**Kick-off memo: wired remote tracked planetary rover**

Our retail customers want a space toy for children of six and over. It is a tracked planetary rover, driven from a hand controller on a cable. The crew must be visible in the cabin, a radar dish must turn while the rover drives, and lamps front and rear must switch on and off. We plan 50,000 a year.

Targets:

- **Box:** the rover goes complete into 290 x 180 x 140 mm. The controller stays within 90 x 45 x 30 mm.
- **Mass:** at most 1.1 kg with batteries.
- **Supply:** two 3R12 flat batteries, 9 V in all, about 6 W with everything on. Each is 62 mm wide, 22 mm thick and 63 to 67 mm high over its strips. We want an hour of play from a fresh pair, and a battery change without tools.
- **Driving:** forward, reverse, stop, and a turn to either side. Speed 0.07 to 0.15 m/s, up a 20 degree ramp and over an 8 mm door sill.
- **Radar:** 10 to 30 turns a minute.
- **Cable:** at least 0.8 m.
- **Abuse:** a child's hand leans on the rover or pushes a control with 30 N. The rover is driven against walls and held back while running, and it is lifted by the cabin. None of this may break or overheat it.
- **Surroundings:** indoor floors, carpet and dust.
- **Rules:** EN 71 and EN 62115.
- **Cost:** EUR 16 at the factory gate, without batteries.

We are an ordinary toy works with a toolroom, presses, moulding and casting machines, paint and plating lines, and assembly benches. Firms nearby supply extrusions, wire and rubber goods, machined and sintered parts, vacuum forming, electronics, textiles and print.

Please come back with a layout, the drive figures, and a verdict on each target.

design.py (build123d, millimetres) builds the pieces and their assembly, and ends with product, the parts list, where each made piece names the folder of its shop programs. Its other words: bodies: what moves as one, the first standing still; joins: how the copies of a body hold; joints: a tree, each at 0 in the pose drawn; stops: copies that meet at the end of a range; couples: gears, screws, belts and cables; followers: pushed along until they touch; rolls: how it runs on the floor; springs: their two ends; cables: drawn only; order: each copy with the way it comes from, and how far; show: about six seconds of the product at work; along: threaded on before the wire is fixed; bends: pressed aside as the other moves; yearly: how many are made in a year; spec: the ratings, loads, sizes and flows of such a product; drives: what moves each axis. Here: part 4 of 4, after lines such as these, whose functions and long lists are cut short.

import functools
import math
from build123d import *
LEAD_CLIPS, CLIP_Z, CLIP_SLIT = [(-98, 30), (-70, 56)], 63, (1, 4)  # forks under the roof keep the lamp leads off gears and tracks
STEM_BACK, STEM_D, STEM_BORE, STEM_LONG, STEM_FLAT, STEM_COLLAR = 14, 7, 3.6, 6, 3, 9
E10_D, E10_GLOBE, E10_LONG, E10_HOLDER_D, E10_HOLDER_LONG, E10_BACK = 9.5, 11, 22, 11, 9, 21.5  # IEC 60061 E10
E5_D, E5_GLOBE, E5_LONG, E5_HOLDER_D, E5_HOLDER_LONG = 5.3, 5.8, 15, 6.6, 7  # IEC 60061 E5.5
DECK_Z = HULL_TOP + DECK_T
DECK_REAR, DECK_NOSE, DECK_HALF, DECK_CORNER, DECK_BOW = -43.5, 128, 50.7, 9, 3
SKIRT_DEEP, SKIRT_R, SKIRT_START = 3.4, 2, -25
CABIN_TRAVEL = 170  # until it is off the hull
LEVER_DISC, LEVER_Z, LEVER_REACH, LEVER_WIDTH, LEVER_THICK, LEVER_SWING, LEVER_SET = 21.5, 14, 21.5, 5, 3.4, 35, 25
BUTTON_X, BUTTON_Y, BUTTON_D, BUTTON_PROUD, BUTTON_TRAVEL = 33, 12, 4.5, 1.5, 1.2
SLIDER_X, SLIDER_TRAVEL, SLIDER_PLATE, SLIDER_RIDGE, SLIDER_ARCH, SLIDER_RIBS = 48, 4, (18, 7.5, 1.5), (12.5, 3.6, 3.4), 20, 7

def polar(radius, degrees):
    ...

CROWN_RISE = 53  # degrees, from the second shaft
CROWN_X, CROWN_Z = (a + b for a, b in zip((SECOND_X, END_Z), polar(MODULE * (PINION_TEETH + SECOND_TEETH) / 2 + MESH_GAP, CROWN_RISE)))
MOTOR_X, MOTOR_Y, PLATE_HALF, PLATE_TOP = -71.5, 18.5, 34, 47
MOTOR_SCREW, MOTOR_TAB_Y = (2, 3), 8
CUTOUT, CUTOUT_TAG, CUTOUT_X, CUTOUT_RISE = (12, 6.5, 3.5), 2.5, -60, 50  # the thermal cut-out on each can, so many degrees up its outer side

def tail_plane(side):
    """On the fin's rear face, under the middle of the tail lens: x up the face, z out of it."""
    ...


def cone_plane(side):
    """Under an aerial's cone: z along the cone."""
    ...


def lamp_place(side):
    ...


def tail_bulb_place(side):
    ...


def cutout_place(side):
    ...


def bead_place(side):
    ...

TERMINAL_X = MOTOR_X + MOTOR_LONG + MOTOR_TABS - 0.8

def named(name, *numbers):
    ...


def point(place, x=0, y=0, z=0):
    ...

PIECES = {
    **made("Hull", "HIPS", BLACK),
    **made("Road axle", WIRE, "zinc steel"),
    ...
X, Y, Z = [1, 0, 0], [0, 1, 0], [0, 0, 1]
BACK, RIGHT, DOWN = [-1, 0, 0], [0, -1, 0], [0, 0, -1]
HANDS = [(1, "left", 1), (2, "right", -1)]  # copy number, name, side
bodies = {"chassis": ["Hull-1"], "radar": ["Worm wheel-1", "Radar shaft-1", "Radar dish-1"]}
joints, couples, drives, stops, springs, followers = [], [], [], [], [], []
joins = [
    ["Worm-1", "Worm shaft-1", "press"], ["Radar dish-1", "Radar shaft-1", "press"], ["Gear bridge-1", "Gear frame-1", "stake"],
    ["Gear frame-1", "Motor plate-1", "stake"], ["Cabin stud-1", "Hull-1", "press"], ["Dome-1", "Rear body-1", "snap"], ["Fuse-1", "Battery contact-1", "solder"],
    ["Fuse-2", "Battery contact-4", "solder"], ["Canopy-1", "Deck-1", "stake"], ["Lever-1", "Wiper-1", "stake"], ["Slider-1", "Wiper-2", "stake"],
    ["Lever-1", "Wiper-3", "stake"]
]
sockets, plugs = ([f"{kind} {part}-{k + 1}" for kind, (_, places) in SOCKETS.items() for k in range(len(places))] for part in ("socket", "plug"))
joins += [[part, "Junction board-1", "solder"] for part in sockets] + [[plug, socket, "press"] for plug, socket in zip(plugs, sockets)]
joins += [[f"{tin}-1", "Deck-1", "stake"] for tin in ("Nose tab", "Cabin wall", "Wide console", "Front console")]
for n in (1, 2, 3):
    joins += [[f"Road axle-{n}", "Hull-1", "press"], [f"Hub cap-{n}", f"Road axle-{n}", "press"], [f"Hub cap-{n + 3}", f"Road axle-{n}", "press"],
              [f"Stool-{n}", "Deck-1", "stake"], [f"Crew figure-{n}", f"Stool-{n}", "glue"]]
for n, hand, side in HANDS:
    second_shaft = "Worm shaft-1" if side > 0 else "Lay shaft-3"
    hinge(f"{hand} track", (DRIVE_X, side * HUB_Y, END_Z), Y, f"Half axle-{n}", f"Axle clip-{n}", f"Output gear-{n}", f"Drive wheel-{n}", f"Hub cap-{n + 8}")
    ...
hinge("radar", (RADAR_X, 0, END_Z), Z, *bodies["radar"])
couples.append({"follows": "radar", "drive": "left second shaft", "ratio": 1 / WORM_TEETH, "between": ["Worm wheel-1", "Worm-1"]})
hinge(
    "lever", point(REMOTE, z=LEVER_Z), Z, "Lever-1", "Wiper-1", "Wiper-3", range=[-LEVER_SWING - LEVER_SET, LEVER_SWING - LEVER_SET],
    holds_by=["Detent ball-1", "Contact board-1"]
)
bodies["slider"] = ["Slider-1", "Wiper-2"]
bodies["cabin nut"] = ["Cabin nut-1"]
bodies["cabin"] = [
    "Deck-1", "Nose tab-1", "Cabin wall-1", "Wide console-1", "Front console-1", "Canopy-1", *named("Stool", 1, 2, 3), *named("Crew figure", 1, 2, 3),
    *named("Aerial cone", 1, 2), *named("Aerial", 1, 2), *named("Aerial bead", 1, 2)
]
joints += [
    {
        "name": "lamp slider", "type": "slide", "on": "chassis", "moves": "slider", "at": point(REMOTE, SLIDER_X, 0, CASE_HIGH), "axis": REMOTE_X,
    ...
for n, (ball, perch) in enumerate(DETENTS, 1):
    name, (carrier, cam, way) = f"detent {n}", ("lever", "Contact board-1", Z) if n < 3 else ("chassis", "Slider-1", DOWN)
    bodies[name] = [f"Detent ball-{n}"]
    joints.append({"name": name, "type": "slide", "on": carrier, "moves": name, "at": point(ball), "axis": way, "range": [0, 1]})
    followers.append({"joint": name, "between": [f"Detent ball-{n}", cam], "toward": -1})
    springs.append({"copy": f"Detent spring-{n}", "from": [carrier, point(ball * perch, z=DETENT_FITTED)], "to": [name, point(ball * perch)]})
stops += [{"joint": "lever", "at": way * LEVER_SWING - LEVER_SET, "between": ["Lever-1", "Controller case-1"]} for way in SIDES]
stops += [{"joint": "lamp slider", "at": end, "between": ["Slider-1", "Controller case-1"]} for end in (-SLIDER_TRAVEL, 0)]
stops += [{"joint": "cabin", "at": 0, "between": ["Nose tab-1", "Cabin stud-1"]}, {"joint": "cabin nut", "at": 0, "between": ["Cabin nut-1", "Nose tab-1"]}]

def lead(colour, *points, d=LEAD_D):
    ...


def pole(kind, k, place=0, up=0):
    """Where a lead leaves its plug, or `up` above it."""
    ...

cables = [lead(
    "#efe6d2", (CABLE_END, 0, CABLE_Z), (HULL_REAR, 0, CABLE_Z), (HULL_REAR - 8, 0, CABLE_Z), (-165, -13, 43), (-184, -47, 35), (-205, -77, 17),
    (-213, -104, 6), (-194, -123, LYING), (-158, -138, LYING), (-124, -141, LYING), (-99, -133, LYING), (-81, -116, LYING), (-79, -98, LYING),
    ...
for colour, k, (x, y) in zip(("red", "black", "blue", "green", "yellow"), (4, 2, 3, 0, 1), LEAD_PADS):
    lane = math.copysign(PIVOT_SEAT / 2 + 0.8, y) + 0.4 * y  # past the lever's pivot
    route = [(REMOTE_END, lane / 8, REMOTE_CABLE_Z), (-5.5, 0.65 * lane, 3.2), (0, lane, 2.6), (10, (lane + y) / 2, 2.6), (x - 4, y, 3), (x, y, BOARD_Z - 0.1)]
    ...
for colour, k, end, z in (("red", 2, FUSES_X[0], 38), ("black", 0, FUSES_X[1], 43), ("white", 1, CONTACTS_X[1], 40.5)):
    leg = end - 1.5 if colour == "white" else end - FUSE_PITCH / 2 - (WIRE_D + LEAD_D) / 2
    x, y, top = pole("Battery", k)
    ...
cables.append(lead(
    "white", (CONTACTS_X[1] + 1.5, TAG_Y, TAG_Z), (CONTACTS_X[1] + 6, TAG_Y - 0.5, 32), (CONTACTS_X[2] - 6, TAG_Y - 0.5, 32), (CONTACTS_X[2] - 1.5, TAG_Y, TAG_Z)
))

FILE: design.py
for (n, hand, side), feed in zip(HANDS, ("blue", "green")):
    inner = [(-72, 13, 56), (-60, 4, 48), (-51, 2.5, 39), (-44, 4.5, 38), (TERMINAL_X, MOTOR_Y - MOTOR_TAB_Y - 0.8, CROWN_Z - 0.4)]
    tags = [point(cutout_place(1), way * (CUTOUT[0] / 2 + run), 0, CUTOUT[2] / 2 + 0.85) for way, run in ((-1, 3), (-1, 1.5), (1, 1.5), (1, 3))]
    outer, onward = [(-74, 27, 55), *tags[:2]], [*tags[2:], (-46, 31, 44), (TERMINAL_X, MOTOR_Y + MOTOR_TAB_Y + 0.8, CROWN_Z - 0.4)]
    cables.append(lead(feed if side > 0 else "white", *((u, side * v, w) for u, v, w in onward)))
    for k, (colour, route) in enumerate(zip(("white", feed), (inner, outer)[::side])):
        x, y, z = pole("Motor", k, n - 1)
        cables.append(lead(colour, (x, y, z), (x + 0.5, y, z + 1.5), (x + 5, y, z + 5), (x + 13, y, z + 3), *((u, side * v, w) for u, v, w in route)))
    lamp, tail = lamp_place(side), tail_bulb_place(side)
    stem = lambda way: [
        point(lamp, x, way * y, z)
        for x, y, z in (
            (-23, 0.6, -STEM_BACK), (-13.5, 0.6, -STEM_BACK), (-9.2, 0.7, -15.8), (-7.4, 1.2, -20), (-5, 2, -23.4),
            (-1.2, E10_HOLDER_D * 0.225, -E10_BACK - 2.4)
        )
    ]
    tag = lambda way: point(tail, -1.3, way * E5_HOLDER_D * 0.225, -2.4)
    clip = lambda k, up: [(LEAD_CLIPS[k][0] + run, side * LEAD_CLIPS[k][1], CLIP_Z + up) for run in (-2, 2)]
    loop = lambda k, out: [
        pole("Lamp", k), pole("Lamp", k, up=2), *((x - out, side * y, z) for x, y, z in ((-93, 4, 69), (-103, 10, 68), (-109, 18, 62), (-108, 27, 61)))
    ]
    cables += [
        lead("yellow", *loop(2 - n, 0), *clip(0, 2.2), (-84, side * 43, 65), *clip(1, 2.2), (-52, side * 55, 62), *stem(side)),
        lead("yellow", tag(-side), (-98, side * 55, 66), *clip(1, 1), (-50, side * 58, 61), *stem(-side)),
        lead("black", *loop(4 - n, 1.5), *clip(0, 1), (-92, side * 37, 64), (-95, side * 50, 64), (-101, side * 58, 66), tag(side))
    ]


def put(copies, way=Z, travel=30, **more):
    straight = {} if "path" in more else {"from": list(way), "travel": travel}
    return {"put": [copies] if isinstance(copies, str) else list(copies), **straight, **more}


gearbox = [put("Gear frame-1"), put("Worm wheel-1"), put("Gear bridge-1", travel=40), put("Worm-1", path=[[-4.5, 0, 0], [0, 0, 30]])]
motors, rear_body, running_gear, aerials = [put("Motor plate-1")], [put("Rear body-1")], [], []
for n, hand, side in HANDS:
    out, cone = [0, side, 0], cone_plane(side).z_dir
    gearbox += [
        put(f"Bush-{n}", path=[[0, 4 * side, 0], [0, 0, 30]]), put(f"Outer bush-{n}", path=[[0, -4 * side, 0], [0, 0, 30]]), put(f"Second gear-{n}", X, 35),
        put("Worm shaft-1" if side > 0 else "Lay shaft-3", out, 45), put(f"Crown gear-{n}", (polar(1, CROWN_RISE)[0], 0, polar(1, CROWN_RISE)[1]), 25),
        put(f"Lay shaft-{n}", out, 30)
    ]
    motors += [
        put([f"Motor-{n}", f"Motor shaft-{n}"], X, 35), put(named("Motor screw", 2 * n - 1, 2 * n), BACK, 10), put(f"Motor pinion-{n}", BACK, 15),
        put(f"Capacitor-{n}", X, 10), put(f"Motor cutout-{n}", travel=10)
    ]
    running_gear += [
        put(f"Output gear-{n}", path=[[-2.5, 0, 0], [0, 0, 45]]),
        {"group": f"{hand} drive wheel", "steps": [put(f"Half axle-{n}"), put(f"Drive wheel-{n}", out, 35), put(f"Hub cap-{n + 8}", out, 15)]},
        put(f"@{hand} drive wheel", out, 50), put(f"Axle clip-{n}"), put([*named("Road wheel", 3 * n - 2, 3 * n - 1, 3 * n), f"Idler wheel-{n}"], out, 40),
        put(named("Hub cap", 3 * n - 2, 3 * n - 1, 3 * n, n + 6), out, 15)
    ]
    rear_body += [
        {"group": f"{hand} reflector", "steps": [put(f"Reflector-{n}"), put(f"Searchlight holder-{n}", BACK, 15), put(f"Searchlight bulb-{n}", X, 30)]},
        {"group": f"{hand} searchlight", "steps": [put(f"Lamp shell-{n}"), put(f"@{hand} reflector", X, 35), put(f"Lamp lens-{n}", X, 10)]},
        put(f"@{hand} searchlight", travel=15), put(f"Tail lens-{n}", tail_plane(side).z_dir, 10),
        {"group": f"{hand} tail lamp", "steps": [put(f"Tail lamp holder-{n}"), put(f"Tail bulb-{n}", BACK, 15)]}, put(f"@{hand} tail lamp", DOWN, 40),
        put(f"Small screw-{n + 4}", DOWN, 40)
    ]
    moulded_on = [put(f"Aerial cone-{n}", -cone, 45), put(f"Aerial bead-{n}", Plane(bead_place(side)).z_dir, 10)]
    aerials += [{"group": f"{hand} aerial", "steps": [put(f"Aerial-{n}"), *moulded_on]}, put(f"@{hand} aerial", cone, 25)]
gearbox += [{"group": "motors", "steps": motors}, put("@motors", X, 20)]
rear_body += [put("Radar shaft-1", DOWN, 60), put("Radar dish-1", travel=15), put("Dome-1", travel=40)]
contacts = [put(named("Battery contact", 2, 3))]
for name, contact, fuse in (("plus contact", 1, 1), ("minus contact", 4, 2)):
    contacts += [{"group": name, "steps": [put(f"Battery contact-{contact}"), put(f"Fuse-{fuse}")]}, put(f"@{name}")]
cabin = [
    put("Deck-1"), put(["Cabin wall-1", "Wide console-1", "Front console-1", *named("Stool", 1, 2, 3)], travel=10),
    put("Nose tab-1", X, 30, turn={"at": [DECK_NOSE + 0.1, 0, DECK_Z - SKIRT_DEEP], "axis": Y, "angle": 8}), put(named("Crew figure", 1, 2, 3), travel=15),
    {"group": "canopy", "steps": [put("Canopy-1"), *aerials]}, put("@canopy", travel=40)
]
# Balls and their springs are put in with a dab of grease, which keeps them in their tubes
base = [put("Controller base-1"), put("Cable clamp-2", travel=20), put(named("Small screw", 3, 4), travel=20), put("Detent spring-3"), put("Detent ball-3")]
controller = [
    put("Controller case-1"), put("Slider-1", travel=15), put("Lever-1", travel=20), put(named("Wiper", 1, 2, 3), DOWN, 20), put(named("Button", 1, 2), DOWN, 25),
    put([*named("Button spring", 1, 2), *named("Detent spring", 1, 2)], DOWN, 25), put(named("Detent ball", 1, 2), DOWN, 15),
    {"group": "board", "steps": [put("Contact board-1"), put(named("Button leaf", 1, 2), DOWN, 10), put(named("Leaf rivet", 1, 2), travel=10)]},
    put("@board", DOWN, 15), {"group": "base", "steps": base}, put("@base", DOWN, 25), put(named("Small screw", 7, 8), DOWN, 15),
    put("Controller cap-1", travel=10), put("Cap screw-1", travel=20)
]
order = [
    put("Hull-1"), put("Cabin stud-1", travel=20), *contacts, put(named("Small screw", 9, 10, 11, 12), travel=35),
    put([*named("Road axle", 1, 2, 3), "Idler axle-1"], Y, 145), put(named("Tension block", 1, 2), path=[[-5, 0, 0], [0, 0, 30]]),
    put(named("Tension screw", 1, 2), X, 20), {"group": "gearbox", "steps": gearbox}, put("@gearbox", travel=60), put(named("Frame screw", 1, 2, 3, 4), DOWN, 10),
    *running_gear, {"group": "controller", "steps": controller}, put("@controller"), put("Cable clamp-1", travel=25), put(named("Small screw", 1, 2), travel=25),
    {"group": "junction board", "steps": [put("Junction board-1"), put(sockets, travel=10)]}, put("@junction board"),
    put(named("Small screw", 13, 14)), put(plugs, travel=10), {"group": "rear body", "steps": rear_body}, put("@rear body", travel=50),
    put(named("Body screw", 1, 2, 3, 4), DOWN, 70), put("Track-1", Y, 35), put("Track-2", RIGHT, 35), put(named("Battery", 1, 2), travel=40),
    {"group": "cabin", "steps": cabin}, put("@cabin", X, CABIN_TRAVEL), put("Cabin nut-1", DOWN, 15)
]

product = {
    "name": "Planetokhod wired remote tracked planetary rover toy",
    "yearly": 50000,
    "pieces": PIECES,
    "bodies": bodies,
    "joins": joins,
    "joints": joints,
    "stops": stops,
    "couples": couples,
    "followers": followers,
    "drives": drives,
    "rolls": {"along": X, "wheels": [[f"{hand} road wheel {k}", f"Road wheel-{3 * n - 3 + k}"] for n, hand, side in HANDS for k in (1, 2, 3)]},
    "bends": [[f"Button leaf-{n}", f"Button-{n}"] for n in (1, 2)],
    "springs": springs,
    "cables": cables,
    "order": order,
    "show": [
        {"move": {"lamp slider": -SLIDER_TRAVEL}, "seconds": 0.3},
        {"light": True, "seconds": 0.2},
        {"move": {"roll": 160, "left track": 720, "right track": 720}, "seconds": 1.9, "steady": True},
        {"move": {"left button": BUTTON_TRAVEL}, "seconds": 0.2},
        {"move": {"right track": 990}, "seconds": 0.7, "steady": True},
        {"move": {"left button": 0, "lever": -2 * LEVER_SET}, "seconds": 0.5},
        {"move": {"roll": 0, "left track": 0, "right track": 270}, "seconds": 1.9, "steady": True},
        {"move": {"lever": -LEVER_SET}, "seconds": 0.4},
    ],
    "spec": {"size": [260, None, None], "grams": 850, "volts": 9, "watts": 6},
}
